**Kick-off: indoor mobile robot chassis**

Integrators who serve hospitals, hotels and small warehouses want a self-driving base on which they can set goods or build their own racks. We will make one: a low, flat-decked autonomous robot chassis, 300 a year.

**Load and driving**
- Carries 100 kg, with the load's centre up to 100 mm from the deck's middle and 200 mm above it.
- 1 m/s on the level; 12 hours on a charge.
- Loaded, stops from full speed within 0.6 m on a level floor.
- Drives and parks, power off, on ramps of 4 degrees.
- Starts over 2 mm floor joints from a standstill, and keeps its grip where the floor is 8 mm uneven.

**Size**
- At most 550 mm wide and 660 mm long over anything that swings or stands out. Deck at most 350 mm high.
- Turns on the spot within an 800 mm circle.
- At most 60 kg empty.

**Senses and safety**
- Sees at least 240 degrees round its front, whatever stands on the deck, and low obstacles ahead.
- Emergency stop to ISO 13850, with two channels that work without software. No voltage above 60 V.
- Staff can push a stopped robot aside.
- The battery can be changed with the robot on its wheels.

**Must mate with**
- Our charging dock: two sprung contacts on the robot's centre line, 73 and 91 mm above the floor, 43.2 V, 6.5 A.
- Our screen mast, an option at the deck's front: eight M4 holes in two rows 84 mm apart, at 25 and 65 mm each side of the middle. It needs 12 V, CAN and both stop channels.

We have machining, sheet metal, welding and painting in house, and an electronics bench. Outside suppliers cover castings, extrusions, mouldings, printed parts, rubber, springs, circuit boards and drive components.

The designer's answer:

**What the brief comes to in newtons**

I carry 49 kg as the empty mass; a sum by groups gives 52.5, so the first robot must be weighed. Loaded, 149 kg weighs 1,462 N. A 4 degree ramp takes 102 N, and rolling at 1.5 % adds 22 N. Stopping from 1 m/s in 0.6 m needs 0.83 m/s², or 124 N at the tyres. The load's centre lies about 0.5 m above the floor, so stopping also tries to tip the robot forward.

**Turning inside 800 mm**

With driven wheels near the rear and castors in front, even a 550 mm body swings its front corners through about 1 m. I put the two driven wheels at mid-length, 360 mm apart, and a castor near each corner. The farthest point is then a castor turned outward: 277 mm to its swivel plus 80 mm of reach, a circle of 715 mm.

The castors have 100 mm wheels. With the load 100 mm forward and the motors at their peak, the front pair carries about 793 N. Mounting a 2 mm edge takes 0.29 of that, 231 N, and the motors give 257 N. A 75 mm wheel would need 270 N and stall.

**Keeping the driven tyres on the floor**

Driven wheels fixed to the frame would hang free in an 8 mm hollow, because the castors bridge it. So the castors carry frame and load, and each driven wheel trails on a sprung arm, with its pivot 102 mm ahead of the axle. The spring presses with 2.14 N/mm × 41 mm = 88 N, 168 mm behind the pivot. That gives 145 N at the tyre, and the weight of arm and motor brings it to about 178 N. Over 10 mm of travel each way it varies from 120 to 236 N. Two tyres at 236 N stay just under the empty robot's 481 N, so a bump under both doesn't lift the whole frame, though one pair of castors may leave the floor.

Braking lifts a trailing tyre. With the pivot 58 mm above the floor and a friction of 0.6, each tyre still brakes with 178 × 102 / (102 + 0.6 × 58) × 0.6 = 80 N. A pivot at 110 mm, close under the frame, would leave 65 N and use up nearly all the stopping distance.

The arm is 8 mm S355 plate, laser-cut. A turned boss and a spring seat are welded on. The motor's flange lies on the plate's face, which sets track and toe, so nothing is adjusted. The tyre runs 48 mm outboard of the plate; 236 N there twists the two strips beside the lightening slot, 25.5 mm together at the narrowest, to about 32 MPa. The arm swings on a 12 mm shoulder screw in two plastic bushes, and rubber buffers end the travel both ways.

**Motors without a gearbox**

A geared motor of this power, in line with its wheel, is about 140 mm long. Between tyre and battery well there are 74 mm, and widening the body to the limit adds about 33. Hub motors avoid this. The ramp needs 62 N a tyre × 0.07 m = 4.3 N·m, and the bought motor gives 5 rated and 9 peak. Its spring-applied brake holds 8 N·m, so the two hold 229 N with the power off. Facing downhill, grip, not the brake, is then the limit.

**A frame round the battery**

The castors are 128 mm high, which sets the height of the 4 mm base plate. A battery standing on it would lift the deck to about 360 mm. I hang it in a well through the plate, and the deck's top comes to 312.

Two 3 mm webs beside the battery and two bulkheads carry the deck. A rib on each side runs over both castors and the wheel's hanger. A tube frame would still need plates for the castors, hangers and well, so I use sheet for everything: S235, laser-cut and bent, with tenons and slots that locate the pieces for welding. At 300 a year this needs only simple jigs. The nut holes for the deck are drilled through one jig after welding, because the heat moves the flanges.

**A deck that overhangs**

The deck reaches 112 mm ahead of its front support, so stiffness decides. A 4 mm steel plate would weigh about 8 kg. A 14 mm plate of 6061 weighs about 7 kg once pocketed from below, and is some fourteen times as stiff where it is solid, as it is over the overhang on both sides of the mast's recess. It also gives 10 mm of thread in each of twelve M6 accessory holes. It is milled from 15 mm plate.

The mast's eight holes surround a recess for its plug. Without a mast, a 2.5 mm cover lies over the recess and a bridging plug closes the stop loops.

**Seeing under the load**

A lidar on the deck is hidden by the load, and one behind a slot in the front wall sees 180 degrees at most. I lower the housing's front to a shelf at 250 mm and leave a 48 mm slot under the deck. The wall behind the lidar runs back at 45 degrees on both sides, 4 mm clear of the edges of a 270 degree scan. A depth camera 150 mm up sees the floor from about 0.25 m ahead.

**The housing**

The shell is one strip of 2 mm DC01, rolled at its corners and welded to the shelf, the slot wall and the front stop's niche. It carries none of the deck's load and ends 1 mm under the lid. The base plate's edge backs it 2 mm inside. The corner lights need 1,200 lenses a year, all alike, which justifies a mould. The small cable duct is printed in nylon.

**Supply, stop and leads**

The dock's 43.2 V suits a bought 38.4 V, 27 Ah battery. Also bought are the castors, servo drive, computer, lidar, camera and buttons. The power board is our own.

Either stop channel opens the drive's enable line at once, so the motors brake. A second later its timer drops the drive's relay and the brakes. The buttons and charging socket sit in a niche at the rear, where the stop's head ends 4 mm inside the outline. A second stop button lies as deep in the front wall, in a niche of 86 × 70 mm folded from 2 mm sheet. On the wall itself its head would stand out 39 mm and be the first to meet an obstacle.

Motor leads rise near the pivots, where they move least, with a slack bow. Their grommets have a 29 mm bore, so the 25 × 9 mm plug passes.

**Putting it together and taking it apart**

The welded frame takes the arms, each built on the bench, then castors, drive, rear panel and contacts. The well is screwed on from below and the battery lowered in. The tray with the boards holds it down. Shell, lid and deck follow. To change the battery, six deck screws, the lid and four tray screws come out, and the leads are unplugged. The tray's front corners lie under the shelf, so it is tipped out rear end first.

**Check against the brief**

- 100 kg: met by the castors, rated 150 kg each against some 45 on each front one, standing with the load 100 mm forward. Not yet shown for deck and frame: their bending has to be worked out, then load tested.
- Load 100 mm off centre: met. Stopping at 1 m/s² moves its line of action another 52 mm forward, to 152; the front castors stand at 177 when trailing. Sideways the castors stand at 132 or more, and the loaded robot's centre at 67. Empty, about 23 kg on the deck's very front edge starts to lift the rear castors; after some 24 mm the arms meet their droop buffers. The edge lies 98 mm ahead of the front castors, so tipping the robot right over takes 481 N × 177 / 98 = 869 N, or 89 kg, and 50 mm further in 181 kg. A sign on each side of the deck's front edge therefore forbids sitting there.
- 1 m/s: met, 820 degrees/s on a 140 mm tyre.
- 12 hours: 1,037 Wh / 86 W = 12.06 h. Open even when new, since the 86 W are an estimate and must be measured, and there is no reserve for ageing. To gain one, the power board holds the lifted brakes at half voltage, saving up to 18 W; whether they stay lifted needs a test, and if they drop, the battery must be larger.
- Stop in 0.6 m: 0.50 m at the set 1 m/s²; grip to be tested.
- 4 degree ramp: met at a friction of 0.6, with 159 N of grip facing downhill against 102. Little is left for braking, so ramps are taken at 0.4 m/s.
- 2 mm joints: open driving forwards. At 52.5 kg the edge takes 237 N and rolling about 10, against 257 at the motors' peak. Unless weighing and a test confirm that, the motors need a higher peak. Missed in reverse from a standstill: the tyres lift and grip with 159 N, and the rear castors need about 190 even with the load centred. Springs strong enough would lift the empty robot on a bump, so a question to the buyer: may it pull forward first and take a run-up?
- 8 mm unevenness: met, 10 mm of travel, though in a dip that deep both tyres together brake with only about 114 N. The frame is rigid, so one castor may hang.
- Width and length: met, 484 of 550 and 592 of 660 mm with castors turned outward. They stand out 17 mm at the sides, 12 at the front and 30 at the rear.
- Turning circle: met, 715 of 800 mm.
- Deck height: met, 314.5 of 350 mm over the cover, which stands 2.5 mm proud of the flat deck.
- 60 kg: met on the estimate, 52.5 kg at the higher sum.
- View: met, 270 degrees for the 240 asked; floor ahead covered by the camera.
- Emergency stop: two channels as asked; conformity to be assessed. A button at the rear alone would be out of reach for whoever stands ahead, so a second one sits in the front wall, on both channels, beside the lidar and above the web's nose.
- Below 60 V: met in charging, 43.2 V at most. Open in braking: if a full battery's protection board refuses the charge, the drive's rail rises. That peak has to be worked out, and a brake resistor added if it can pass 60 V.
- Pushing aside: met only with a charged battery and the robot switched on, since the brakes need current to lift. For a flat battery, a portable supply with the charger's voltage and current limit comes with the robot, which isn't released without it, and plugs into the charging socket; it isn't in the model yet, and that the release button then lifts the brakes has to be tested.
- Battery change on its wheels: met, but slow.
- Dock and mast: met, at the given heights and holes. The mast's plug has 12 V, fused at 0.75 A, and both stop channels. Open for CAN: two of its eight ways are left for it, but its wiring has still to be drawn.

design.py (build123d, millimetres) builds the pieces and their assembly, and ends with product, the parts list, where each made piece names the folder of its shop programs. Its other words: bodies: what moves as one, the first standing still; joins: how the copies of a body hold; joints: a tree, each at 0 in the pose drawn; stops: copies that meet at the end of a range; rolls: how it runs on the floor; springs: their two ends; cables: drawn only; order: each copy with the way it comes from, and how far; show: about six seconds of the product at work; along: threaded on before the wire is fixed; carries: the load of its use; yearly: how many are made in a year; spec: the ratings, loads, sizes and flows of such a product; drives: what moves each axis; tools: tool points with their payload. Part 1 of 3:

FILE: design.py
"""Indoor mobile robot chassis for 100 kg: a welded sheet steel frame on four castors, with a braked hub motor on a sprung arm at each side.

The front faces -y, so the robot's left is +x. Frame and shell pieces are centred on the robot, with their heights from the floor.
"""
import math
from itertools import pairwise

from build123d import *


YEARLY = 300
PAYLOAD_KG = 100
VOLTS = 38.4

# ---- Shell
WIDTH, LENGTH, CORNER = 450, 550, 50
SKIN = 2
SKIRT_Z, HEM_Z, SHELF_Z, TOWER_Z = 50, 100, 250, 296
SHELL_TOP = TOWER_Z - 1  # the shell carries no load
END_SKIRT, SIDE_SKIRT = 190, 250
SEAM_X, SEAM_GAP = 125, 0.2  # butt weld in the rear wall, ground flush
NOSE_X, NOSE_Y, BLEND, STEP_Y = 50, -180, 100, 60  # the tower's nose, the blend of its 45 degree walls, their rear ends
SHOULDER_Y = NOSE_Y + WIDTH / 2 - NOSE_X
SHELF_LEDGE = 10
WINDOW_W, WINDOW_H, CAMERA_Z, WINDOW_LAP, WINDOW_PLAY = 85, 20, 150, 4, 0.6
LIDAR_Y, LIDAR_HOLE, LIDAR_TOP, LIDAR_D = -236, 66, 287, 47
LIDAR_SCREW_X, LIDAR_SCREW_Y = 45, (-261, -215)
PLUG_D, PLUGS = 20, [(-113, -240), (113, -240), (-68, -204)]
DUCT_R, DUCT_WALL, DUCT_FRONT, DUCT_BACK = 25, 2.5, NOSE_Y - 1, -165
DUCT_SCREWS = [(x, -172) for x in (-18, 18)]
LENS_H, LENS_LEG, LENS_WALL, LENS_BACK_R, LENS_SCREW, LENS_PLAY = 18, 40, 2.5, 25.5, 30, 0.6
LENS_WEB, LENS_BOSS, LENS_BOSS_H, LENS_PILOT, DRAFT = 2, 7.5, 14, 3, 1
STRIP_LEG, STRIP_LOW, STRIP_H = 24, -13, 8
TAB_X, TAB_Y, TAB_W, TAB_HOLE, WASHER_T = 208, 112, 30, 8.5, 3  # the shell floats 1.25 each way until it is screwed down

# ---- Deck
LID_T, DECK_T, DECK_CHAMFER = 2, 14, 7
DECK_Z = TOWER_Z + LID_T
DECK_TOP = DECK_Z + DECK_T
ACCESSORY_HOLES = [(sx * x, sy * y) for x, y in ((150, 137), (150, 58), (50, 137)) for sx in (-1, 1) for sy in (-1, 1)]  # M6
DECK_SCREW_X, DECK_SCREW_Y = 104, 75
DECK_SCREWS = [(sx * DECK_SCREW_X, sy * DECK_SCREW_Y) for sx in (-1, 1) for sy in (-1, 1)]
REAR_SCREWS, REAR_BORE, REAR_BORE_DEPTH = [(-165, 177), (165, 177)], 22, 7
COVER_W, COVER_L, COVER_T, COVER_R, COVER_Y = 162, 104, 2.5, 14, -214
FLANGE_HOLES = [(x, COVER_Y + y) for x in (-65, -25, 25, 65) for y in (-42, 42)]  # M4, for the cover or the mast's flange
COVER_SCREWS = [(x, y - COVER_Y) for x, y in FLANGE_HOLES[:2] + FLANGE_HOLES[-2:]]  # from the cover's middle
COVER_HOLE, SINK = 5.5, {3: 6.8, 4: 9, 6: 13.5}  # countersinks for ISO 10642
SIGN_W, SIGN_L, SIGN_T, SIGNS = 80, 22, 0.3, [(-128, -255), (128, -255)]  # at the front edge, on both sides of the cover
POCKET_DEPTH, POCKET_R = 10, 10  # lightening over the tower
POCKETS = [  # length, width, middles
    (170, 114, [(0, -65), (0, 65)]),
    (44, 124, [(-186, 85), (186, 85)]),
    (124, 60, [(-70, 225), (70, 225)]),
]
RELIEF_D, RELIEF_DEPTH = 12, 4  # room for the lid's screw heads and for the taps to run out
RECESS_W, RECESS_L, RECESS_DEPTH = 140, 64, 11  # the accessory plug lies here
OUTLET_W, OUTLET_L, OUTLET_H, OUTLET_WAYS, OUTLET_PITCH, CAVITY, CAVITY_DEPTH, BRIDGE_L = 28, 18, 7, 8, 3, 2, 5, 13
OUTLET_BACK, OUTLET_Y = 12, -224  # it opens to the left, with 40 free for a mating plug and its wires
CHUTE_W, CHUTE_L, CHUTE_Y = 20, 52, -182  # its end stands out behind the cover

# ---- Frame
BASE_Z, BASE_T, BASE_INSET = 128, 4, 4  # as high as a castor; its edge backs the shell against a knock
FLOOR_Z = BASE_Z + BASE_T
FRAME_T, BRACKET_T = 3, 2
TENON, TENON_H, TENON_PLAY = 20, 3.5, 0.4
WEB_X, WEB_TENONS, WEB_FLANGE_X, WEB_FLANGE_Y = 87, (-200, 20, 110), 118, (-90, 155)
WEB_WINDOWS, WEB_WINDOW_Z = ((-80, -22), (-6, 88), (104, 145)), (232, 276)
GUSSET_Z, GUSSET_FRONT, STAY_Z = 174, -245, 216
RAIL_X, RAIL_FRONT, RAIL_FLAT, RAIL_REAR, RAIL_TENONS = 148, -245, (-185, 200), 260, (-200, 110, 215)
BULKHEAD_Y, BULKHEAD_X, BULKHEAD_TENONS, BULKHEAD_FLANGE = 160, WIDTH / 2 - BASE_INSET, (-180, -45, 45, 180), 31
UNDER_SHELF = SHELF_Z - 4
SLOPE = (BULKHEAD_X, 165), (WEB_X + 10, UNDER_SHELF)  # the front bulkhead's shoulder
LIDAR_WINDOW, REAR_WINDOW = (60, 218, 254), (156, 242, 280)  # for the leads: width, from z, to z
TRIM_SHORT, TRIM_LONG = 42, 72
LID_TENON_X, LID_TENON, LID_FLOAT = 36, 12, 1
WELL_X, WELL_Y, WELL_Z, WELL_FLANGE = 82, 140, 82, 20
WELL_SCREWS = [(sx * 65, sy * 151) for sx in (-1, 1) for sy in (-1, 1)]
WHEEL_CUT_W, WHEEL_CUT_L, ARCH_L, ARCH_Z = 54, 124, 132, 158
GROMMET_D, SMALL_GROMMET_D, GROMMET_WALL = 35, 20, 3  # each bore passes its leads' plugs
GROMMET_X, MOTOR_LEAD_X, BRAKE_LEAD_X, MOTOR_LEAD_Y, MOTOR_LEAD_Z = 114, 105, 119, -52, 205
CLIP_Y, CLIP_Z = 20, 160  # on the level and on the upright run of each motor's lead
DOCK_LEAD, CAMERA_LEAD = (-48, 204), (72, 228)
FLOOR_GROMMETS = [(GROMMET_X, MOTOR_LEAD_Y), (-GROMMET_X, MOTOR_LEAD_Y), DOCK_LEAD]
WALL_GROMMETS = [(GROMMET_X, MOTOR_LEAD_Z), (-GROMMET_X, MOTOR_LEAD_Z)]
LIGHT_LEAD_X, LIGHT_LEAD_Z = WIDTH / 2 - CORNER - STRIP_LEG + 2, 250
LIGHT_GROMMETS = [(LIGHT_LEAD_X, LIGHT_LEAD_Z), (-LIGHT_LEAD_X, LIGHT_LEAD_Z)]
CLINCH = {4: (5.4, 7.9, 2), 6: (8.7, 11, 4)}  # self-clinching nuts: hole, body, height
WELD_NUT_HOLE, WELD_NUT_FLATS, WELD_NUT_H = 10.5, 14, 6.5  # DIN 929 M8
CLEARANCE = {3: 3.4, 4: 4.5, 6: 6.6, 8: 9}
PITCH = {3: 0.5, 4: 0.7, 6: 1, 8: 1.25, 10: 1.5}

# ---- Wheels
WHEEL_D, WHEEL_W, WHEEL_X, RIM_R, CROWN = 140, 44, 180, 57, 8
AXLE_Z = WHEEL_D / 2
AXLE_D, AXLE_FLAT, AXLE_END, AXLE_PLAY = 16, 6.5, 54, 0.3
BRAKE_D, MOTOR_FACE, MOTOR_HOLES, MOTOR_THREAD, BRAKE_LEAD_R = 90, 44, 32, 10, 37  # the brake's end face is the motor's flange
MOTOR_BOLTS = [(sx * MOTOR_HOLES / 2, sy * MOTOR_HOLES / 2) for sx in (-1, 1) for sy in (-1, 1)]
CASTOR_X, CASTOR_FRONT, CASTOR_REAR, CASTOR_D, CASTOR_W, TRAIL = 162, -207, 225, 100, 32, 30
CASTOR_PLATE, CASTOR_HOLES, CASTOR_PLATE_T, FORK_GAP, FORK_T = (92, 64), (76, 45), 3, 44, 2.5
FORK_RIB_Y, FORK_RIB_R, FORK_RIB_H, CASTOR_PIN_D, CASTOR_PIN_H = 20, 2.5, 1.5, 12, 9
CASTORS = [(sx * CASTOR_X, y) for y in (CASTOR_FRONT, CASTOR_REAR) for sx in (1, -1)]
CASTOR_BOLTS = [(sx * CASTOR_HOLES[0] / 2, sy * CASTOR_HOLES[1] / 2) for sx in (-1, 1) for sy in (-1, 1)]
CASTOR_SCREWS = [(x + dx, y + dy) for x, y in CASTORS for dx, dy in CASTOR_BOLTS]

# ---- Suspension
# The four castors carry the frame. Each spring presses with 88 N, so its tyre carries 178 N: 120 N in a dip of 10, 236 N on a bump of 10.
HANGER_X, PIVOT_Y, PIVOT_Z, SWING = 125, -102, 58, 5.7
HANGER_W, HANGER_FRONT, HANGER_BACK, HANGER_LOW, HANGER_LIP, HANGER_SLOT, HANGER_SLOT_TOP = 60, 18, 26, 40, 14, 28, 88
PIN_D, BUSH_D, BUSH_FLANGE_T, BOSS_D, COLLAR_D, BOSS_L, EDGE = 12, 14, 1, 22, 26, 51, 0.5  # 1 of side play in the hanger
ARM_T, ARM_LOW, ARM_NOSE, ARM_R = 8, -18, -18, 8  # from the pivot
ARM_BACK = [(130, 39), (74, 39), (30, 20), (0, 20)]  # its upper edge, over the motor's flange and under the hanger's rear wall
ARM_X = WHEEL_X - MOTOR_FACE - ARM_T / 2
ARM_AXLE = (-PIVOT_Y, AXLE_Z - PIVOT_Z)
ARM_BOLTS = [(ARM_AXLE[0] + y, ARM_AXLE[1] + z) for y, z in MOTOR_BOLTS]
COLLAR_END = ARM_X - ARM_T / 2 - HANGER_X  # from the boss' middle
SPRING_Y, SPRING_D, SPRING_WIRE, SPRING_COILS, SPRING_FREE = 66, 36, 2.8, 8, 109  # 2.14 N/mm
SEAT_D, SEAT_T, SEAT_Z, SEAT_ROOM = 40, 4, 60, 4
SPRING_L = BASE_Z - SEAT_Z
POST_W, POST_PILOT, POST_TIP = 28, 5, (6, -10)  # the post stands in the spring and meets the bump buffer
HORN_TOP, HORN_ROOT, DROOP_Z = 63, 28, 110  # the horn meets the droop buffer in the hanger
SPRINGS = [(ARM_X, SPRING_Y), (-ARM_X, SPRING_Y)]
DROOP_BUFFERS = [(HANGER_X, DROOP_Z), (-HANGER_X, DROOP_Z)]
BUFFER_D, BUFFER_TIP, BUFFER_H, BUFFER_STUD = 30, 25.2, 20, 20

# ---- Battery and electronics
PAD_L, PAD_W, PAD_R, PAD_T, PAD_GAP = 80, 30, 3, 6, 4  # the foam is squeezed by a third
BATTERY_W, BATTERY_L, BATTERY_H = 2 * (WELL_X - PAD_GAP), 2 * (WELL_Y - PAD_GAP), 120
BATTERY_Z = WELL_Z + BRACKET_T + PAD_GAP
BATTERY_HEAD, HEAD_W, HEAD_L, HEAD_H, HEAD_PLAY = (-20, 120), 36, 24, 14, 6  # its terminal block passes the tray one way round only
PAD_X, PAD_Y = 62, 93
TRAY_Z, TRAY_X, TRAY_Y, TRAY_LIP = BATTERY_Z + BATTERY_H + PAD_GAP, 85, 154, 14
TRAY_SCREW_X, TRAY_SCREW_Y = 55, 146
TRAY_SCREWS = [(sx * TRAY_SCREW_X, sy * TRAY_SCREW_Y) for sx in (-1, 1) for sy in (-1, 1)]
STANDOFF_D, STANDOFF_H, PCB_T = 4.2, 10, 1.6
PCB_Z = TRAY_Z + STANDOFF_H
BOARD_W, BOARD_L, BOARD_R, BOARD_Y, BOARD_HOLE = 160, 100, 3, 42, 3.2
BOARD_HOLES = [(x, y) for x in (-74, 0, 74) for y in (-44, 44)]
FUSES, FUSE_PEG = [(-26, 21), (-36, 7), (-26, -1)], 2.4  # main, charge, switched
XH_PITCH = 2.5  # JST XH; the fan takes the first two of its socket's three ways
SOCKETS = {  # on the power board
    "stop": (-61, 38), "dock": (-44, 38), "battery": (-20, 38), "gauge": (0, 29), "drive": (20, 38), "release": (34, 38), "charge": (46, 38), "button": (60, 38),
    "rear right light": (-72, 20), "converter": (-72, 0), "front right light": (-72, -22), "right brake": (-72, -33),
    "rear left light": (72, 20), "fan": (72, 0), "front left light": (72, -22), "left brake": (72, -33),
    "lidar": (-55, -42), "front stop": (-36, -42), "computer": (-18, -42), "can": (18, -42), "dock sensor": (33, -42), "deck": (54, -42),
}
COMPUTER_Y, COMPUTER_S, COMPUTER_HOLES = -78, 120, 100  # nano-ITX
HEADERS = {"power": (-52, 23), "gyro": (-50, -10), "speaker": (52, 23), "serial": (-18, 53), "aerial 1": (-30, 53), "aerial 2": (30, 53), "cooler": (0, -40)}
ETHERNET_X, USB_Y, PORT_Z, USB_Z = -15, -22, 8, 11
USB_A, USB_PLUG = (10, 12, 4.5), (13, 28, 8)  # the nose of a USB type A plug, and its angled body
SINK_S, SINK_H, SINK_Y = 70, 24, 4
GYRO, GYRO_HOLES = (-72, -88), 30
STANDOFFS = [
    *[(x, BOARD_Y + y) for x, y in BOARD_HOLES],
    *[(sx * COMPUTER_HOLES / 2, COMPUTER_Y + sy * COMPUTER_HOLES / 2) for sx in (-1, 1) for sy in (-1, 1)],
    *[(GYRO[0], GYRO[1] + s * GYRO_HOLES / 2) for s in (-1, 1)],
]
DRIVE_Z, DRIVE_H, DRIVE_HOLES, DRIVE_EAR, DRIVE_PLUG, MOTOR_PLUG = 187, 97, (140, 76), 3, 20, (25, 9)
DRIVE_SCREWS = [(sx * DRIVE_HOLES[0] / 2, DRIVE_Z + sz * DRIVE_HOLES[1] / 2) for sx in (-1, 1) for sz in (-1, 1)]
BAY_X, BAY_Y, BAY_HOLES, BAY_EAR = 124, 115, 70, 4  # the converter and the speaker
BAY_SCREWS = [(sx * BAY_X, BAY_Y + s * BAY_HOLES / 2) for sx in (-1, 1) for s in (-1, 1)]
CAMERA_BACK, CAMERA_HOLES, CAMERA_SCREWS = -244, 45, [(-22, -229), (22, -229)]
LIDAR_Z, LIDAR_BASE, LIDAR_HOLES, CRADLE_X = 207, 60, 44, 33

# ---- Rear panel and charging contacts
STOP_H, STOP_SINK = 39, 4  # the stop button's head ends this far inside the shell's and the deck's outline
PANEL_X, PANEL_TOP, PANEL_RIM, PANEL_FOOT, PANEL_NOTCH = 124, 292, 271, 256, 96
PANEL_Y = LENGTH / 2 - STOP_SINK - STOP_H
PANEL_BACK = PANEL_Y - BRACKET_T
PANEL_SCREWS = [(-70, 245), (70, 245)]
HATCH_W, HATCH_H, HATCH_Z = 230, 136, 216
STOP_AT, BUTTON_AT, RELEASE_AT, SOCKET_AT, SENSOR_AT, FAN_AT = (-79, 240), (60, 258), (92, 258), (48, 170), (0, 162), (0, 210)
FRONT_STOP_AT, NICHE_W, NICHE_H, NICHE_R = (-102, 189), 86, 70, 8  # in the shell's front wall, as deep as the rear one
AERIALS, AERIAL_REACH, AERIAL_H = [(-30, 258), (30, 258)], 30, 42  # a quarter of a wave off the panel
SOCKET_PINS = [(3.8 * math.cos(math.radians(a)), 3.8 * math.sin(math.radians(a))) for a in (30, 150, 270)]  # GX16
FAN_S, FAN_T, FAN_HOLES, FAN_BORE, FAN_HUB = 60, 15, 50, 57, 29
FAN_SCREWS = [(FAN_AT[0] + sx * FAN_HOLES / 2, FAN_AT[1] + sz * FAN_HOLES / 2) for sx in (-1, 1) for sz in (-1, 1)]
DOCK_Y, DOCK_Z, DOCK_WINDOW = 258, 82, (94, 36)
DOCK_SCREWS = [(-40, 235), (40, 235)]
BLOCK_W, BLOCK_H, BLOCK_T, BLOCK_R, BLOCK_SCREW_X, BLOCK_BORE, BLOCK_BORE_DEPTH = 120, 40, 12, 4, 52, 8, 6
CONTACT_L, CONTACT_W, CONTACT_T, CONTACT_SINK, CONTACT_Z, CONTACT_SCREW_X, CONTACT_PLAY = 84, 12, 3, 2, 9, 30, 0.4
CONTACT_SCREWS = [(sx * CONTACT_SCREW_X, sz * CONTACT_Z) for sx in (-1, 1) for sz in (-1, 1)]
SLEEVE_D, SLEEVE_HOLE, SLEEVE_L, CONTACT_WASHER_T = 6, 6.2, BLOCK_T - CONTACT_SINK, 0.8

CARTON_W, CARTON_L, CARTON_H, CARTON_Y = 382, 462, 200, -10

ON_FLOOR = (Align.CENTER, Align.CENTER, Align.MIN)
HANGING = (Align.CENTER, Align.CENTER, Align.MAX)
X, Y, Z = Vector(1, 0, 0), Vector(0, 1, 0), Vector(0, 0, 1)
SIDES = (1, -1)  # left, right


# ======================================================================== Sketch helpers

def across(y):
    """The upright plane at y, with x and z as its axes; its normal points to the front."""
    return Plane.XZ.offset(-y)


def folded(plane, line, t, radii=None):
    """The section of a bent sheet. The line is one face, the metal lies to its left; inside radii are t unless given."""
    points = [Vector(p) for p in line]
    ways = [(b - a).normalized() for a, b in pairwise(points)]
    with BuildSketch(plane) as section:
        with BuildLine():
            for offset in (0, t):  # the two faces
                at = points[0] + Z.cross(ways[0]) * offset
                for corner, (before, after), inside in zip(points[1:], pairwise(ways), radii or [t] * len(ways)):
                    radius = inside + t if before.cross(after).Z > 0 else inside
                    reach = radius * math.tan(math.radians(before.get_angle(after)) / 2)
                    start, end = corner - before * reach + Z.cross(before) * offset, corner + after * reach + Z.cross(after) * offset
                    Line(at, start)
                    TangentArc(start, end, tangent=before)
                    at = end
                Line(at, points[-1] + Z.cross(ways[-1]) * offset)
            for end, way in ((points[0], ways[0]), (points[-1], ways[-1])):
                Line(end, end + Z.cross(way) * t)
        make_face()
    return section.sketch


def both_halves(half):
    """An outline that is symmetric about x = 0, from its right half."""
    return [*half, *[(-x, y) for x, y in reversed(half)]]


def turned(profile):
    """A half section of (radius, z) points, to revolve about z."""
    with BuildSketch(Plane.XZ) as section:
        Polygon(*profile, align=None)
    return section.sketch


def rings(*steps):
    """A half section of stacked rings (inside radius, outside radius, from z, to z), to revolve about z."""
    with BuildSketch(Plane.XZ) as section:
        for inside, outside, low, high in steps:
            with Locations((inside, low)):
                Rectangle(outside - inside, high - low, align=(Align.MIN, Align.MIN))
    return section.sketch


def circles(plane, d, places):
    with BuildSketch(plane) as holes:
        with Locations(*places):
            Circle(d / 2)
    return holes.sketch


def tower_plan(plane, inset=0.0):
    """The tower as seen from above, open to the rear."""
    slip = inset * math.tan(math.radians(22.5))
    half = [(NOSE_X - slip, NOSE_Y + inset), (WIDTH / 2 - inset, SHOULDER_Y + slip), (WIDTH / 2 - inset, LENGTH)]
    with BuildSketch(plane) as plan:
        Polygon(*both_halves(half), align=None)
        fillet(plan.vertices().group_by(Axis.Y)[1], BLEND - inset)
        fillet(plan.vertices().group_by(Axis.Y)[0], 2 * SKIN)
    return plan.sketch


def facing(at, normal, right=None):
    """The place of a piece whose z axis points along the normal."""
    return Plane(at, x_dir=right or (Y * normal.X if normal.X else X), z_dir=normal).location


# The four lenses are one piece, turned about the middle of each corner's arc: front left, front right, rear left, rear right.
LENS_PLACES = [
    Location((sx * (WIDTH / 2 - CORNER), sy * (LENGTH / 2 - CORNER), z), (0, 0, turn))
    for sx, sy, z, turn in ((1, -1, SHELF_Z - SKIN, -90), (-1, -1, SHELF_Z - SKIN, 180), (1, 1, TOWER_Z, 0), (-1, 1, TOWER_Z, 90))
]
LENS_HOLES = [(-LENS_SCREW, LENS_SCREW), (LENS_SCREW, -LENS_SCREW)]
LENS_SCREWS = [tuple((place * Pos(hole)).position)[:2] for place in LENS_PLACES for hole in LENS_HOLES]
RELIEFS = LENS_SCREWS[4:] + DUCT_SCREWS + ACCESSORY_HOLES + FLANGE_HOLES
SHELF_SCREWS = [(sx * LIDAR_SCREW_X, y) for sx in SIDES for y in LIDAR_SCREW_Y]
TAB_SCREWS = [(sx * TAB_X, sy * TAB_Y) for sx in SIDES for sy in (-1, 1)]


# ======================================================================== Shell and deck

def make_shell():
    ogee = (HEM_Z - SKIRT_Z) / 2
    with BuildPart() as shell:
        with BuildSketch(Plane.XY.offset(HEM_Z)):
            RectangleRounded(WIDTH, LENGTH, CORNER)
            RectangleRounded(WIDTH - 2 * SKIN, LENGTH - 2 * SKIN, CORNER - SKIN, mode=Mode.SUBTRACT)
        extrude(amount=SHELL_TOP - HEM_Z)
        for turn, reach, skirt in ((0, LENGTH, END_SKIRT), (90, WIDTH, SIDE_SKIRT), (180, LENGTH, END_SKIRT), (270, WIDTH, SIDE_SKIRT)):
            with BuildSketch(Plane.XZ.rotated((0, 0, turn)).offset(reach / 2)):  # a skirt, with S-shaped ends
                with Locations((0, HEM_Z - ogee / 2)):
                    Rectangle(skirt + 2 * ogee, ogee)
                with Locations((-skirt / 2 - ogee, HEM_Z - ogee), (skirt / 2 + ogee, HEM_Z - ogee)):
                    Circle(ogee, mode=Mode.SUBTRACT)
                with Locations((0, HEM_Z - ogee)):
                    SlotOverall(skirt, 2 * ogee)
            extrude(amount=-SKIN)
        with Locations((0, STEP_Y, SHELF_Z - SKIN)):  # the front is lower, under the shelf
            Box(2 * WIDTH, LENGTH, TOWER_Z, align=(Align.CENTER, Align.MAX, Align.MIN), mode=Mode.SUBTRACT)
        with Locations(*LENS_PLACES):
            with Locations((-LENS_LEG, -LENS_LEG, -LENS_H)):
                Box(3 * CORNER, 3 * CORNER, 2 * LENS_H, align=(Align.MIN,) * 3, mode=Mode.SUBTRACT)
        with BuildSketch(across(-LENGTH / 2)):  # camera and front stop button
            with Locations((0, CAMERA_Z)):
                SlotOverall(WINDOW_W, WINDOW_H)
            with Locations(FRONT_STOP_AT):
                RectangleRounded(NICHE_W, NICHE_H, NICHE_R)
        extrude(amount=-SKIN, mode=Mode.SUBTRACT)
        with BuildSketch(across(LENGTH / 2)):  # openings for the rear panel and the charging contacts
            with Locations((0, HATCH_Z)):
                RectangleRounded(HATCH_W, HATCH_H, 12)
            with Locations((0, DOCK_Z)):
                RectangleRounded(*DOCK_WINDOW, 8)
            with Locations((SEAM_X, 0)):
                Rectangle(SEAM_GAP, 2 * TOWER_Z)
        extrude(amount=SKIN, mode=Mode.SUBTRACT)
    return shell.part


def make_shelf():
    top = Plane.XY.offset(SHELF_Z)
    with BuildPart() as shelf:
        with BuildSketch(top):
            RectangleRounded(WIDTH, LENGTH, CORNER)
            with Locations((0, STEP_Y)):
                Rectangle(2 * WIDTH, LENGTH, align=(Align.CENTER, Align.MIN), mode=Mode.SUBTRACT)
        extrude(amount=-SKIN)
        extrude(tower_plan(top, SHELF_LEDGE), amount=SKIN, dir=-Z, mode=Mode.SUBTRACT)
        for d, places in ((LIDAR_HOLE, [(0, LIDAR_Y)]), (PLUG_D, PLUGS), (CLEARANCE[4], SHELF_SCREWS), (4, LENS_SCREWS[:4])):
            extrude(circles(top, d, places), amount=-SKIN, mode=Mode.SUBTRACT)
    return shelf.part


def make_slot_wall():
    half = [(NOSE_X, NOSE_Y), (WIDTH / 2, SHOULDER_Y), (WIDTH / 2, STEP_Y)]
    line = [*[(-x, y) for x, y in reversed(half)], *half]
    with BuildPart() as wall:
        extrude(folded(Plane.XY.offset(SHELF_Z), line, SKIN, [BLEND - SKIN, SKIN, SKIN, BLEND - SKIN]), amount=SHELL_TOP - SHELF_Z, dir=Z)
        extrude(circles(across(NOSE_Y), 2 * DUCT_R + 1, [(0, TOWER_Z)]), amount=-SKIN, mode=Mode.SUBTRACT)
    return wall.part


def make_shell_tab():
    """Its origin is the screw's axis, on the base plate."""
    wall = WIDTH / 2 - SKIN - TAB_X
    with BuildPart() as tab:
        extrude(folded(Plane.XZ, [(-10, 0), (wall, 0), (wall, 30)], SKIN), amount=TAB_W / 2, both=True)
        Hole(CLINCH[6][0] / 2)
    return tab.part


def make_camera_window():
    with BuildPart() as window:
        with BuildSketch():
            SlotOverall(WINDOW_W - WINDOW_PLAY, WINDOW_H - WINDOW_PLAY)
        extrude(amount=SKIN)
        with BuildSketch():  # bonded behind the shell
            SlotOverall(WINDOW_W + 2 * WINDOW_LAP, WINDOW_H + 2 * WINDOW_LAP)
        extrude(amount=-SKIN)
    return window.part


def make_stop_niche():
    """A pan for the front stop button, welded behind the shell's wall. Its origin is the button's seat, and it opens toward +z."""
    t, rim = SKIN, STOP_SINK + STOP_H - SKIN
    with BuildPart() as niche:
        for plane, side, end in ((Plane.XZ, NICHE_W / 2, NICHE_H / 2), (Plane.YZ, NICHE_H / 2, NICHE_W / 2)):
            extrude(folded(plane, [(-side - t, rim), (-side - t, -t), (side + t, -t), (side + t, rim)], t), amount=end - t, both=True)
        Hole(22.3 / 2)
    return niche.part


def make_corner_lens():
    """A channel round the corner, open below: the outer wall glows, the inner one carries the light strip."""
    high, slope = LENS_H - LENS_PLAY, math.tan(math.radians(DRAFT))
    inner, outer, legs = LENS_BACK_R + LENS_WALL, CORNER - LENS_WALL, LENS_LEG - LENS_PLAY
    with BuildSketch(Plane.XZ) as channel:
        Polygon(
            (LENS_BACK_R, 0), (LENS_BACK_R + LENS_BOSS_H * slope, -LENS_BOSS_H), (inner - (LENS_BOSS_H - LENS_WEB) * slope, -LENS_BOSS_H), (inner, -LENS_WEB),
            (outer, -LENS_WEB), (outer + (high - LENS_WEB) * slope, -high), (CORNER - high * slope, -high), (CORNER, 0), align=None,
        )
    section = channel.sketch
    with BuildPart() as lens:
        revolve(section, Axis.Z, 90)
        extrude(section, amount=legs, dir=-Y)
        extrude(section.rotate(Axis.Z, 90), amount=legs, dir=-X)
        for end in (Plane((-legs, 0, 0), z_dir=(1, 0, slope)), Plane((0, -legs, 0), z_dir=(0, 1, slope))):  # draft on the ends
            split(bisect_by=end)
        with Locations(*LENS_HOLES):
            Cone(LENS_BOSS / 2 - LENS_BOSS_H * slope, LENS_BOSS / 2, LENS_BOSS_H, align=HANGING)
        floor = lens.faces().filter_by(Plane.XY).sort_by(Axis.Z)[-2]
        roots = [edge for edge in floor.edges() if min(edge.center().X, edge.center().Y) > 1 - legs]
        fillet(roots + lens.edges().filter_by(GeomType.PARABOLA), 1)  # round the walls' and the bosses' roots
        with Locations(*LENS_HOLES):
            Cone(LENS_PILOT / 2 + 0.6 * LENS_BOSS_H * slope, LENS_PILOT / 2, LENS_BOSS_H, align=HANGING, mode=Mode.SUBTRACT)
    return lens.part


def make_cable_duct():
    """The half-round mouth in the tower's nose, through which the accessory lead climbs into the deck."""
    with BuildPart() as duct:
        with BuildSketch(across(DUCT_BACK)):
            Circle(DUCT_R)
            Circle(DUCT_R - DUCT_WALL, mode=Mode.SUBTRACT)
            split(bisect_by=Plane.XZ)
        extrude(amount=DUCT_BACK - DUCT_FRONT)
        with BuildSketch(across(DUCT_BACK)):  # back wall, with a notch for the lead
            Circle(DUCT_R)
            split(bisect_by=Plane.XZ)
            SlotOverall(34, 12, rotation=90, mode=Mode.SUBTRACT)
        extrude(amount=DUCT_WALL)
        with Locations(*DUCT_SCREWS):  # screw bosses
            Box(10, 10, 12, align=HANGING)
        with BuildSketch(across(0)):
            Circle(DUCT_R)
        extrude(amount=LENGTH, mode=Mode.INTERSECT)
        with Locations(*DUCT_SCREWS):
            Cylinder(1.2, 10, align=HANGING, mode=Mode.SUBTRACT)
    return duct.part


def make_tower_lid():
    top = Plane.XY.offset(DECK_Z)
    with BuildPart() as lid:
        extrude(tower_plan(top), amount=LID_T, dir=-Z)
        with BuildSketch(top):
            RectangleRounded(WIDTH, LENGTH, CORNER)
        extrude(amount=-LID_T, mode=Mode.INTERSECT)
        with BuildSketch(top):  # service windows, the lead's notch and slots for the bulkhead's tenons
            with Locations((0, 55)):
                RectangleRounded(150, 180, 25)
            with Locations((0, -95)):
                RectangleRounded(110, 80, 15)
            with Locations((-168, 75), (168, 75)):
                RectangleRounded(70, 140, 15)
            with Locations((0, 222)):
                RectangleRounded(240, 56, 15)
            with Locations((0, NOSE_Y)):
                SlotOverall(28, 14, rotation=90)
            with Locations(*[(s * LID_TENON_X, -BULKHEAD_Y - FRAME_T / 2) for s in SIDES]):
                Rectangle(LID_TENON + 2 * LID_FLOAT, FRAME_T + 2 * LID_FLOAT)
        extrude(amount=-LID_T, mode=Mode.SUBTRACT)
        for d, places in ((CLEARANCE[6], DECK_SCREWS + REAR_SCREWS), (4, LENS_SCREWS[4:]), (CLEARANCE[3], DUCT_SCREWS)):
            extrude(circles(top, d, places), amount=-LID_T, mode=Mode.SUBTRACT)
    return lid.part


def make_deck():
    top = Plane.XY.offset(DECK_T)
    with BuildPart() as deck:
        with BuildSketch():
            RectangleRounded(WIDTH, LENGTH, CORNER)
        extrude(amount=DECK_T)
        chamfer(deck.edges().group_by(Axis.Z)[-1], DECK_CHAMFER)
        with BuildSketch():
            for length, width, middles in POCKETS:
                with Locations(*middles):
                    RectangleRounded(length, width, POCKET_R)
        extrude(amount=POCKET_DEPTH, mode=Mode.SUBTRACT)
        with BuildSketch():
            with Locations(*RELIEFS):
                Circle(RELIEF_D / 2)
        extrude(amount=RELIEF_DEPTH, mode=Mode.SUBTRACT)
        with BuildSketch(top):
            with Locations((0, COVER_Y)):
                RectangleRounded(RECESS_W, RECESS_L, POCKET_R)
        extrude(amount=-RECESS_DEPTH, mode=Mode.SUBTRACT)
        with BuildSketch(top):
            with Locations((0, CHUTE_Y)):
                SlotOverall(CHUTE_L, CHUTE_W, rotation=90)
        extrude(amount=-DECK_T, mode=Mode.SUBTRACT)
        with Locations(top):
            with Locations(*ACCESSORY_HOLES):
                Hole(6 / 2)
            with Locations(*DECK_SCREWS):
                CounterSinkHole(CLEARANCE[6] / 2, SINK[6] / 2, counter_sink_angle=90)
            with Locations(*REAR_SCREWS):
                CounterBoreHole(CLEARANCE[6] / 2, REAR_BORE / 2, REAR_BORE_DEPTH)
            with Locations(*FLANGE_HOLES):
                Hole(4 / 2)
    return deck.part


def make_mast_cover():
    with BuildPart() as cover:
        with BuildSketch():
            RectangleRounded(COVER_W, COVER_L, COVER_R)
        extrude(amount=COVER_T)
        with Locations(*[(x, y, COVER_T) for x, y in COVER_SCREWS]):
            CounterSinkHole(COVER_HOLE / 2, SINK[4] / 2, counter_sink_angle=90)
    return cover.part


# ======================================================================== Frame

def make_base_plate():
    top = Plane.XY.offset(FLOOR_Z)
    long, narrow = TENON + TENON_PLAY, FRAME_T + TENON_PLAY
    with BuildPart() as plate:
        with BuildSketch(top):
            RectangleRounded(WIDTH - 2 * BASE_INSET, LENGTH - 2 * BASE_INSET, CORNER - BASE_INSET)
            RectangleRounded(2 * WELL_X, 2 * WELL_Y, 3, mode=Mode.SUBTRACT)
            with GridLocations(2 * WHEEL_X, 0, 2, 1):
                RectangleRounded(WHEEL_CUT_W, WHEEL_CUT_L, 8, mode=Mode.SUBTRACT)
            with Locations(*[(s * (WEB_X + FRAME_T / 2), y) for s in SIDES for y in WEB_TENONS]):
                Rectangle(narrow, long, mode=Mode.SUBTRACT)
            with Locations((BAY_X, BAY_Y)):  # the speaker sounds through these
                with GridLocations(10, 0, 3, 1):
                    SlotOverall(46, 6, rotation=90, mode=Mode.SUBTRACT)
            with Locations(*[(s * (RAIL_X + FRAME_T / 2), y) for s in SIDES for y in RAIL_TENONS]):
                Rectangle(narrow, long, mode=Mode.SUBTRACT)
            with Locations(*[(x, s * (BULKHEAD_Y + FRAME_T / 2)) for s in SIDES for x in BULKHEAD_TENONS]):
                Rectangle(long, narrow, mode=Mode.SUBTRACT)
            with Locations(*[(s * HANGER_X + leg * (HANGER_W - FRAME_T) / 2, PIVOT_Y) for s in SIDES for leg in SIDES]):
                Rectangle(narrow, long, mode=Mode.SUBTRACT)
        extrude(amount=-BASE_T)
        for d, places in (
            (WELD_NUT_HOLE, CASTOR_SCREWS + SPRINGS),
            (CLINCH[6][0], WELL_SCREWS),
            (GROMMET_D, FLOOR_GROMMETS),
            (TAB_HOLE, TAB_SCREWS),
            (CLEARANCE[6], PANEL_SCREWS),
            (4, BAY_SCREWS + CAMERA_SCREWS + DOCK_SCREWS),
        ):
            extrude(circles(top, d, places), amount=-BASE_T, mode=Mode.SUBTRACT)
    return plate.part


def make_left_web():
    """The deck stands on its flange. Its tail is a stay that takes the push on the rear panel's buttons."""
    face = Plane.YZ.offset(WEB_X)
    front, rear = WEB_FLANGE_Y
    knee = TOWER_Z - 3 * FRAME_T
    with BuildPart() as web:
        extrude(folded(across(front), [(WEB_FLANGE_X, TOWER_Z), (WEB_X, TOWER_Z), (WEB_X, knee)], FRAME_T), amount=rear - front, dir=Y)
        with BuildSketch(face):
            Polygon(
                (GUSSET_FRONT, FLOOR_Z), (PANEL_BACK, FLOOR_Z), (PANEL_BACK, STAY_Z), (PANEL_BACK - 12, STAY_Z), (BULKHEAD_Y + 28, GUSSET_Z), (BULKHEAD_Y, GUSSET_Z),
                (BULKHEAD_Y, knee), (front - 10, knee), (front - 35, UNDER_SHELF), (-BULKHEAD_Y, UNDER_SHELF),
                (-BULKHEAD_Y, GUSSET_Z), (-BULKHEAD_Y - 6, GUSSET_Z), (GUSSET_FRONT, FLOOR_Z + 10), align=None,
            )
            with Locations(*[(y, FLOOR_Z) for y in WEB_TENONS]):
                Rectangle(TENON, 2 * TENON_H)
            for start, end in WEB_WINDOWS:
                with Locations(((start + end) / 2, sum(WEB_WINDOW_Z) / 2)):
                    RectangleRounded(end - start, WEB_WINDOW_Z[1] - WEB_WINDOW_Z[0], 8, mode=Mode.SUBTRACT)
            with Locations((-108, 170), (0, 170), (108, 170)):  # lightening
                RectangleRounded(66, 44, 12, mode=Mode.SUBTRACT)
        extrude(amount=FRAME_T)
        extrude(circles(Plane.XY.offset(TOWER_Z), CLINCH[6][0], DECK_SCREWS[2:]), amount=-FRAME_T, mode=Mode.SUBTRACT)
    return web.part


def make_right_web():
    left = make_left_web()
    with BuildPart() as web:
        mirror(left, Plane.YZ)
    return web.part


def make_side_rail():
    """A rib over both castors, the hanger and the spring. It carries a sill's knock into both bulkheads."""
    with BuildPart() as rail:
        with BuildSketch(Plane.YZ):
            Polygon((RAIL_FRONT, FLOOR_Z), (RAIL_REAR, FLOOR_Z), (RAIL_REAR, FLOOR_Z + 10), *[(y, GUSSET_Z) for y in reversed(RAIL_FLAT)], (RAIL_FRONT, FLOOR_Z + 10), align=None)
            with Locations(*[(y, FLOOR_Z) for y in RAIL_TENONS]):
                Rectangle(TENON, 2 * TENON_H)
        extrude(amount=FRAME_T)
    return rail.part


def make_wheel_arch():
    """With the rail and the shell at its ends, it keeps what the tyre throws out of the hull."""
    line = [(ARCH_L / 2, FLOOR_Z), (ARCH_L / 2, ARCH_Z), (-ARCH_L / 2, ARCH_Z), (-ARCH_L / 2, FLOOR_Z)]
    with BuildPart() as arch:
        extrude(folded(Plane.YZ, line, BRACKET_T), amount=(BULKHEAD_X - RAIL_X - FRAME_T) / 2, both=True)
    return arch.part


def bulkhead_foot(plane):
    """The lower edge of both bulkheads: tenons for the base plate."""
    with BuildSketch(plane) as foot:
        with Locations(*[(x, FLOOR_Z) for x in BULKHEAD_TENONS]):
            Rectangle(TENON, 2 * TENON_H)
    return foot.sketch


def bulkhead_slots(plane):
    """The slots that drop over the webs' gussets and the rails. Each rail is pushed against its slot's inner side and tacked."""
    with BuildSketch(plane) as slots:
        with Locations(*[(s * (x + FRAME_T / 2), GUSSET_Z + TENON_PLAY) for s in SIDES for x in (WEB_X, RAIL_X + TENON_PLAY / 2)]):
            Rectangle(FRAME_T + TENON_PLAY, GUSSET_Z, align=(Align.CENTER, Align.MAX))
    return slots.sketch


def lead_window(plane, width, low, high):
    with BuildSketch(plane) as window:
        with Locations((0, (low + high) / 2)):
            RectangleRounded(width, high - low, 5)
    return window.sketch


def make_front_bulkhead():
    face = across(-BULKHEAD_Y)
    half = [(BULKHEAD_X, FLOOR_Z), *SLOPE, (NOSE_X, UNDER_SHELF), (NOSE_X, TOWER_Z)]
    with BuildPart() as bulkhead:
        with BuildSketch(face):
            Polygon(*both_halves(half), align=None)
            with Locations(*[(s * LID_TENON_X, TOWER_Z) for s in SIDES]):
                Rectangle(LID_TENON, 2 * (LID_T - 0.5))
            with Locations((0, TOWER_Z)):  # the accessory lead
                SlotOverall(40, 16, rotation=90, mode=Mode.SUBTRACT)
            with Locations(CAMERA_LEAD):
                Circle(SMALL_GROMMET_D / 2, mode=Mode.SUBTRACT)
        extrude(amount=FRAME_T)
        extrude(lead_window(face, *LIDAR_WINDOW), amount=FRAME_T, mode=Mode.SUBTRACT)
        extrude(bulkhead_foot(face), amount=FRAME_T)
        extrude(bulkhead_slots(face), amount=FRAME_T, mode=Mode.SUBTRACT)
    return bulkhead.part


def make_rear_bulkhead():
    """The fan draws its air through the window, so past the computer and the power board."""
    face = across(BULKHEAD_Y)
    knee, reach = TOWER_Z - 3 * FRAME_T, 186
    half = [(BULKHEAD_X, FLOOR_Z), (BULKHEAD_X, knee - 8), (BULKHEAD_X - 8, knee)]  # the chamfer leads the shell on
    with BuildPart() as bulkhead:
        extrude(folded(Plane.YZ, [(BULKHEAD_Y + BULKHEAD_FLANGE, TOWER_Z), (BULKHEAD_Y, TOWER_Z), (BULKHEAD_Y, knee)], FRAME_T), amount=reach, both=True)
        with BuildSketch(face):
            Polygon(*both_halves(half), align=None)
            with Locations(*WALL_GROMMETS):
                Circle(GROMMET_D / 2, mode=Mode.SUBTRACT)
            with Locations(*LIGHT_GROMMETS):
                Circle(SMALL_GROMMET_D / 2, mode=Mode.SUBTRACT)
            with Locations(*DRIVE_SCREWS):
                Circle(3 / 2, mode=Mode.SUBTRACT)
        extrude(amount=-FRAME_T)
        extrude(lead_window(face, *REAR_WINDOW), amount=-FRAME_T, mode=Mode.SUBTRACT)
        extrude(bulkhead_foot(face), amount=-FRAME_T)
        extrude(bulkhead_slots(face), amount=-FRAME_T, mode=Mode.SUBTRACT)
        extrude(circles(Plane.XY.offset(TOWER_Z), CLINCH[6][0], REAR_SCREWS), amount=-FRAME_T, mode=Mode.SUBTRACT)
    return bulkhead.part


def make_battery_well():
    """Four screws hold it under the base plate. The battery lifts out upward, once deck, lid and tray are off."""
    t = BRACKET_T
    side, end, flange = WELL_X + t, WELL_Y + t, BASE_Z - t
    with BuildPart() as well:
        extrude(folded(Plane.XZ, [(-side, flange), (-side, WELL_Z), (side, WELL_Z), (side, flange)], t), amount=WELL_Y - t, both=True)
        half = [(end, WELL_Z), (end, flange), (end + WELL_FLANGE, flange)]
        extrude(folded(Plane.YZ, [*[(-y, z) for y, z in reversed(half)], *half], t), amount=WELL_X - t, both=True)
        extrude(circles(Plane.XY.offset(flange), CLEARANCE[6], WELL_SCREWS), amount=t, mode=Mode.SUBTRACT)
    return well.part


def make_tray_ledge():
    with BuildPart() as ledge:
        extrude(folded(Plane.YZ, [(BULKHEAD_Y, TRAY_Z - 22), (BULKHEAD_Y, TRAY_Z), (WELL_Y - 2, TRAY_Z)], BASE_T), amount=TRAY_SCREW_X + 10, both=True)
        extrude(circles(Plane.XY.offset(TRAY_Z), 4, [(s * TRAY_SCREW_X, TRAY_SCREW_Y) for s in SIDES]), amount=-BASE_T, mode=Mode.SUBTRACT)
    return ledge.part


def make_pivot_hanger():
    """A box round the arm's nose. The arm passes under its rear wall, which carries the droop buffer. Its origin is the middle of the pivot."""
    side, low, high = HANGER_W / 2, HANGER_LOW - PIVOT_Z, BASE_Z - PIVOT_Z
    with BuildPart() as hanger:
        line = both_halves([(side - HANGER_LIP, -HANGER_FRONT), (side, -HANGER_FRONT), (side, HANGER_BACK)])
        extrude(folded(Plane.XY.offset(low), line, FRAME_T), amount=high - low, dir=Z)
        with Locations((0, 0, high)):
            with GridLocations(HANGER_W - FRAME_T, 0, 2, 1):
                Box(FRAME_T, TENON, TENON_H, align=ON_FLOOR)
        with BuildSketch(across(HANGER_BACK)):
            with Locations((0, HANGER_SLOT_TOP - PIVOT_Z)):
                RectangleRounded(HANGER_SLOT, BASE_Z, 8, align=(Align.CENTER, Align.MAX))
            with Locations((0, DROOP_Z - PIVOT_Z)):
                Circle(WELD_NUT_HOLE / 2)
        extrude(amount=FRAME_T, mode=Mode.SUBTRACT)
        Cylinder(PIN_D / 2, HANGER_W, rotation=(0, 90, 0), mode=Mode.SUBTRACT)
    return hanger.part


# ======================================================================== Suspension

def swung(y, z, angle):
    """The point of the arm that lies at y and z from the pivot when the arm has swung by that angle."""
    return tuple(Vector(y, z).rotate(Axis.Z, -angle))[:2]


def make_swing_arm():
    """A flat plate, alike on both sides; its origin is on the pivot. The motor's flange lies on its face, which sets track and toe."""
    (axle_y, axle_z), spring, shoulder = ARM_AXLE, SPRING_Y - PIVOT_Y, SEAT_Z - SEAT_T - PIVOT_Z
    tail, pilot = spring + SEAT_D / 2, shoulder + SEAT_T + POST_PILOT
    post = [  # post and horn meet their buffers squarely
        (spring + POST_W / 2, shoulder), (spring + POST_W / 2, pilot), *[swung(spring + y, BASE_Z - BUFFER_H - PIVOT_Z, SWING) for y in POST_TIP],
        (spring - POST_W / 2, pilot), (spring - POST_W / 2, shoulder),
    ]
    horn = [swung(HANGER_BACK - FRAME_T - BUFFER_H, z, -SWING) for z in (HORN_ROOT, HORN_TOP)]
    with BuildPart() as arm:
        with BuildSketch(Plane.YZ) as outline:
            Polygon(
                (ARM_NOSE, ARM_LOW), (tail, ARM_LOW), (tail, shoulder), *post, (spring - SEAT_D / 2 - SEAT_ROOM, shoulder), *ARM_BACK, *horn, (ARM_NOSE, horn[1][1]), align=None,
            )
            fillet([v for v in outline.vertices() if v.Y == ARM_LOW or (v.X, v.Y) in ARM_BACK[:-1]], ARM_R)
            Circle((BOSS_D + TENON_PLAY) / 2, mode=Mode.SUBTRACT)
            with Locations((axle_y / 2, axle_z / 2)):  # lightening
                SlotOverall(40, 16, mode=Mode.SUBTRACT)
            with Locations(*ARM_BOLTS):
                Circle(CLEARANCE[6] / 2, mode=Mode.SUBTRACT)
        extrude(amount=ARM_T / 2, both=True)
        with BuildSketch(Plane.YZ):  # the axle's seat, with its flat; the lead slips in through the slot
            with Locations(ARM_AXLE):
                Circle((AXLE_D + AXLE_PLAY) / 2)
                Rectangle(ARM_T, 2 * AXLE_D, align=(Align.CENTER, Align.MAX))
            with Locations((axle_y, axle_z + AXLE_FLAT + AXLE_PLAY / 2)):
                Rectangle(AXLE_D, AXLE_D, align=(Align.CENTER, Align.MIN), mode=Mode.SUBTRACT)
        extrude(amount=ARM_T / 2, both=True, mode=Mode.SUBTRACT)
    return arm.part


def make_spring_seat():
    """It drops over the arm's post onto its shoulders, and is welded from below."""
    with BuildPart() as seat:
        with BuildSketch():
            Circle(SEAT_D / 2)
            Rectangle(ARM_T + TENON_PLAY, POST_W + TENON_PLAY, mode=Mode.SUBTRACT)
        extrude(amount=SEAT_T)
    return seat.part


def make_spring():
    """At its fitted length. The arm's post locates its lower end, the bump buffer its upper end."""
    with BuildPart() as spring:
        revolve(rings((SPRING_D / 2 - SPRING_WIRE, SPRING_D / 2, 0, SPRING_L)), Axis.Z)
    return spring.part


def make_pivot_boss():
    """Its collar lies against the arm's inner face."""
    bore, end = BUSH_D / 2, BOSS_L / 2
    with BuildPart() as boss:
        revolve(rings((bore, COLLAR_D / 2, -end, COLLAR_END), (bore, BOSS_D / 2, COLLAR_END, end)), Axis.Z)
        ends = boss.edges().filter_by(GeomType.CIRCLE).group_by(Axis.Z)
        chamfer(ends[0] + ends[-1], EDGE)
    return boss.part


# ======================================================================== Mounts for the electrics

def make_battery_pad():
    with BuildPart() as pad:
        with BuildSketch():
            RectangleRounded(PAD_L, PAD_W, PAD_R)
        extrude(amount=PAD_T)
    return pad.part


def make_electronics_tray():
    """Its pads hold the battery down."""
    face, lip = Plane.XY.offset(TRAY_Z), TRAY_Z + TRAY_LIP
    with BuildPart() as tray:
        extrude(folded(Plane.XZ, [(-TRAY_X, lip), (-TRAY_X, TRAY_Z), (TRAY_X, TRAY_Z), (TRAY_X, lip)], BRACKET_T), amount=TRAY_Y, both=True)
        with BuildSketch(face):
            with Locations((0, COMPUTER_Y), (0, BOARD_Y)):  # air under the boards
                with GridLocations(20, 0, 4, 1):
                    SlotOverall(60, 10, rotation=90)
            with Locations(BATTERY_HEAD):
                RectangleRounded(HEAD_W + 2 * HEAD_PLAY, HEAD_L + 2 * HEAD_PLAY, HEAD_PLAY)
        extrude(amount=BRACKET_T, mode=Mode.SUBTRACT)
        for d, places in ((STANDOFF_D, STANDOFFS), (CLEARANCE[4], TRAY_SCREWS)):
            extrude(circles(face, d, places), amount=BRACKET_T, mode=Mode.SUBTRACT)
    return tray.part


def make_power_board():
    with BuildPart() as board:
        with BuildSketch():
            RectangleRounded(BOARD_W, BOARD_L, BOARD_R)
            with Locations(*BOARD_HOLES):
                Circle(BOARD_HOLE / 2, mode=Mode.SUBTRACT)
            with Locations(*FUSES):
                Circle(FUSE_PEG / 2, mode=Mode.SUBTRACT)
        extrude(amount=PCB_T)
    return board.part


def make_lidar_cradle():
    """The lidar stands in it. It hangs from the shelf alone, so that the scan lies parallel to the slot and nothing strains it."""
    t, under = BRACKET_T, SHELF_Z - SKIN - BRACKET_T
    front, rear = LIDAR_SCREW_Y[0] - 8, LIDAR_SCREW_Y[1] + 9
    half = [(CRADLE_X + t, LIDAR_Z - t), (CRADLE_X + t, under), (LIDAR_SCREW_X + 9, under)]
    with BuildPart() as cradle:
        extrude(folded(across(front), [*[(-x, z) for x, z in reversed(half)], *half], t), amount=rear - front, dir=Y)
        extrude(circles(Plane.XY.offset(under), CLINCH[4][0], SHELF_SCREWS), amount=t, mode=Mode.SUBTRACT)
        with Locations((0, LIDAR_Y, LIDAR_Z)):
            with GridLocations(LIDAR_HOLES, LIDAR_HOLES, 2, 2):
                Hole(CLEARANCE[3] / 2, t)
    return cradle.part


def make_camera_bracket():
    with BuildPart() as bracket:
        line = [(CAMERA_BACK, CAMERA_Z + 10), (CAMERA_BACK, FLOOR_Z), (CAMERA_SCREWS[0][1] + 8, FLOOR_Z)]
        extrude(folded(Plane.YZ, line, BRACKET_T), amount=CAMERA_HOLES / 2 + 9, both=True)
        extrude(circles(across(CAMERA_BACK), CLEARANCE[3], [(s * CAMERA_HOLES / 2, CAMERA_Z) for s in SIDES]), amount=-BRACKET_T, mode=Mode.SUBTRACT)
        extrude(circles(Plane.XY.offset(FLOOR_Z), CLEARANCE[4], CAMERA_SCREWS), amount=BRACKET_T, mode=Mode.SUBTRACT)
    return bracket.part

def make_rear_panel():
    """A niche behind the shell's opening, wide enough for a palm. Stop button and aerials lie inside it, so a wall or a rack meets only deck and shell."""
    t, back, low = BRACKET_T, PANEL_BACK, FLOOR_Z + 12
    with BuildPart() as panel:
        wings = [(-PANEL_X, PANEL_RIM), (-PANEL_X, back), (PANEL_X, back), (PANEL_X, PANEL_RIM)]
        extrude(folded(Plane.XY.offset(low), wings, t), amount=PANEL_TOP - 3 * t - low, dir=Z)
        extrude(folded(Plane.YZ, [(PANEL_RIM, PANEL_TOP), (back, PANEL_TOP), (back, PANEL_TOP - 3 * t)], t), amount=PANEL_X - 3 * t, both=True)
        extrude(folded(Plane.YZ, [(back, low), (back, FLOOR_Z), (PANEL_FOOT, FLOOR_Z)], t), amount=WEB_X - 5, both=True)
        with Locations((0, back, FLOOR_Z)):  # between its two feet, the contact bracket's screws have room to run out
            Box(PANEL_NOTCH, 2 * (PANEL_FOOT - back), 3 * t, align=ON_FLOOR, mode=Mode.SUBTRACT)
        for d, places in ((22.3, [STOP_AT]), (19.2, [BUTTON_AT, RELEASE_AT]), (16.2, [SOCKET_AT]), (12.2, [SENSOR_AT]), (6.5, AERIALS), (CLEARANCE[4], FAN_SCREWS)):
            extrude(circles(across(PANEL_Y), d, places), amount=t, mode=Mode.SUBTRACT)
        with BuildSketch(across(PANEL_Y)):  # the fan's grille
            for rise in range(-21, 22, 7):
                with Locations((FAN_AT[0], FAN_AT[1] + rise)):
                    SlotOverall(2 * round(math.sqrt((FAN_BORE / 2) ** 2 - rise**2)), 4.5)
        extrude(amount=t, mode=Mode.SUBTRACT)
        extrude(circles(Plane.XY.offset(FLOOR_Z), CLINCH[6][0], PANEL_SCREWS), amount=t, mode=Mode.SUBTRACT)
    return panel.part


def make_contact_bracket():
    with BuildPart() as bracket:
        line = [(DOCK_Y, DOCK_Z - BLOCK_H / 2 - 4), (DOCK_Y, BASE_Z), (DOCK_SCREWS[0][1] - 9, BASE_Z)]
        extrude(folded(Plane.YZ, line, BASE_T), amount=BLOCK_W / 2, both=True)
        with BuildSketch(across(DOCK_Y)):
            with Locations((0, DOCK_Z)):  # the contacts' nuts stand free of the steel
                RectangleRounded(CONTACT_L, BLOCK_H - 6, 4)
                with GridLocations(2 * BLOCK_SCREW_X, 0, 2, 1):
                    Circle(4 / 2)
        extrude(amount=BASE_T, mode=Mode.SUBTRACT)
        extrude(circles(Plane.XY.offset(BASE_Z), CLEARANCE[4], DOCK_SCREWS), amount=-BASE_T, mode=Mode.SUBTRACT)
    return bracket.part


def make_contact_block():
    """Brass sleeves stand in it, so that the contacts' screws clamp metal only."""
    top = Plane.XY.offset(BLOCK_T)
    with BuildPart() as block:
        with BuildSketch():
            RectangleRounded(BLOCK_W, BLOCK_H, BLOCK_R)
        extrude(amount=BLOCK_T)
        with BuildSketch(top):
            with GridLocations(0, 2 * CONTACT_Z, 1, 2):
                SlotOverall(CONTACT_L + CONTACT_PLAY, CONTACT_W + CONTACT_PLAY)
        extrude(amount=-CONTACT_SINK, mode=Mode.SUBTRACT)
        with Locations(top):
            with Locations(*CONTACT_SCREWS):
                Hole(SLEEVE_HOLE / 2)
            with GridLocations(2 * BLOCK_SCREW_X, 0, 2, 1):
                CounterBoreHole(CLEARANCE[4] / 2, BLOCK_BORE / 2, BLOCK_BORE_DEPTH)
    return block.part


def make_contact_strip():
    with BuildPart() as strip:
        with BuildSketch():
            SlotOverall(CONTACT_L, CONTACT_W)
        extrude(amount=CONTACT_T)
        with Locations(*[(s * CONTACT_SCREW_X, 0, CONTACT_T) for s in SIDES]):
            CounterSinkHole(CLEARANCE[3] / 2, SINK[3] / 2, counter_sink_angle=90)
    return strip.part


# ======================================================================== Bought: the hub motor
# Its origin is the wheel's middle

SLOTS, MAGNETS, STACK, STATOR_R = 24, 20, 12, 45.5
SHOULDER = -31  # of the axle; the brake's body lies against it


def make_motor_axle():
    with BuildPart() as axle:
        revolve(rings((0, AXLE_D / 2, -AXLE_END, SHOULDER), (0, 8.5, SHOULDER, 9), (0, 7.5, 9, 17.5)), Axis.Z)
        chamfer(axle.edges().group_by(Axis.Z)[0], EDGE)
        with Locations((0, AXLE_FLAT, -AXLE_END)):
            Box(AXLE_D, AXLE_D, AXLE_END + SHOULDER - 2, align=(Align.CENTER, Align.MIN, Align.MIN), mode=Mode.SUBTRACT)
        with Locations((0, 0, -AXLE_END)):  # the lead's bore
            Cylinder(4, AXLE_END - 9, align=ON_FLOOR, mode=Mode.SUBTRACT)
        with Locations(Location((0, 0, -12), (-90, 0, 0))):
            Cylinder(2, AXLE_D, align=ON_FLOOR, mode=Mode.SUBTRACT)
    return axle.part


def stator_teeth():
    with BuildSketch() as lamination:
        Circle(STATOR_R)
        Circle(43.5, mode=Mode.SUBTRACT)
        with PolarLocations(STATOR_R, SLOTS, 180 / SLOTS):
            Rectangle(6, 2, mode=Mode.SUBTRACT)
        with PolarLocations(37.5, SLOTS):
            Rectangle(13, 4.5)
        Circle(32)
        Circle(27, mode=Mode.SUBTRACT)
    return lamination.sketch


def make_motor_stator():
    with BuildPart() as stator:
        extrude(stator_teeth(), amount=STACK, both=True)
        revolve(rings((8.5, 12, -9, 9), (12, 27, -3, 3)), Axis.Z)
        with PolarLocations(19.5, 6):
            Hole(4)
    return stator.part


def make_motor_winding():
    with BuildPart() as winding:
        revolve(rings((32.5, 43, -STACK - 3.5, STACK + 3.5)), Axis.Z)
        with PolarLocations(37.5, SLOTS):
            Box(13, 4.5, 2 * STACK, mode=Mode.SUBTRACT)
        with Locations((0, 0, -STACK - 3), (0, 0, STACK + 3)):
            with PolarLocations(37.5, SLOTS, 180 / SLOTS):  # one coil on each tooth
                Box(13, 1, 6, mode=Mode.SUBTRACT)
    return winding.part


def make_motor_magnets():
    with BuildPart() as rotor:
        with BuildSketch():
            Circle(48.5)
            Circle(STATOR_R + 0.5, mode=Mode.SUBTRACT)
            with PolarLocations(47, MAGNETS):
                Rectangle(6, 1.5, mode=Mode.SUBTRACT)
        extrude(amount=STACK, both=True)
        revolve(rings((48.5, 51, -STACK - 1, STACK + 1)), Axis.Z)
    return rotor.part


def make_motor_hub():
    face = WHEEL_W / 2
    with BuildPart() as hub:
        revolve(rings((51, RIM_R, 4 - face, face), (0, 51, face - 3, face), (16, 20, 9, face - 3), (13.5, 16, 18, face - 3)), Axis.Z)
    return hub.part


def make_motor_cover():
    face = -WHEEL_W / 2
    with BuildPart() as cover:
        revolve(rings((22, RIM_R - 0.5, face, face + 4), (48, 51, face + 4, face + 6), (17.5, 22, -28, -14), (14, 17.5, -28, -24)), Axis.Z)
        with Locations((0, 0, face)):
            with PolarLocations(53.5, 6):  # its screws
                Cylinder(2.8, 2, align=HANGING)
    return cover.part


def make_brake_body():
    """Keyed to the axle. Its springs press the armature and the disc against its end ring, unless the coil draws the armature back."""
    rim = BRAKE_D / 2
    with BuildPart() as body:
        revolve(rings((AXLE_D / 2, rim, -MOTOR_FACE, SHOULDER), (rim - 3, rim, SHOULDER, -24.5), (24, rim, -24.5, -22.5)), Axis.Z)
        chamfer(body.edges().group_by(Axis.Z)[0].sort_by(SortBy.RADIUS)[-1], 1)
        revolve(rings((28, 38, SHOULDER - 9, SHOULDER)), Axis.Z, mode=Mode.SUBTRACT)  # the coil's groove
        with Locations((0, AXLE_FLAT, -MOTOR_FACE)):
            Box(AXLE_D, AXLE_D / 2, MOTOR_THREAD, align=(Align.CENTER, Align.MIN, Align.MIN))
        with Locations(*[(x, y, -MOTOR_FACE) for x, y in MOTOR_BOLTS]):
            Cylinder(6 / 2, MOTOR_THREAD, align=ON_FLOOR, mode=Mode.SUBTRACT)
        with Locations((0, BRAKE_LEAD_R, -MOTOR_FACE)):
            Cylinder(2, MOTOR_FACE + SHOULDER, align=ON_FLOOR, mode=Mode.SUBTRACT)
    return body.part


def make_tyre():
    side, tread = WHEEL_W / 2, WHEEL_D / 2
    with BuildPart() as tyre:
        with BuildSketch(Plane.XZ) as section:
            with BuildLine():
                Polyline((tread - CROWN, -side), (RIM_R, -side), (RIM_R, side), (tread - CROWN, side))
                ThreePointArc((tread - CROWN, side), (tread, 0), (tread - CROWN, -side))
            make_face()
            fillet(section.vertices().group_by(Axis.X)[-1], 6)
        revolve(axis=Axis.Z)
    return tyre.part
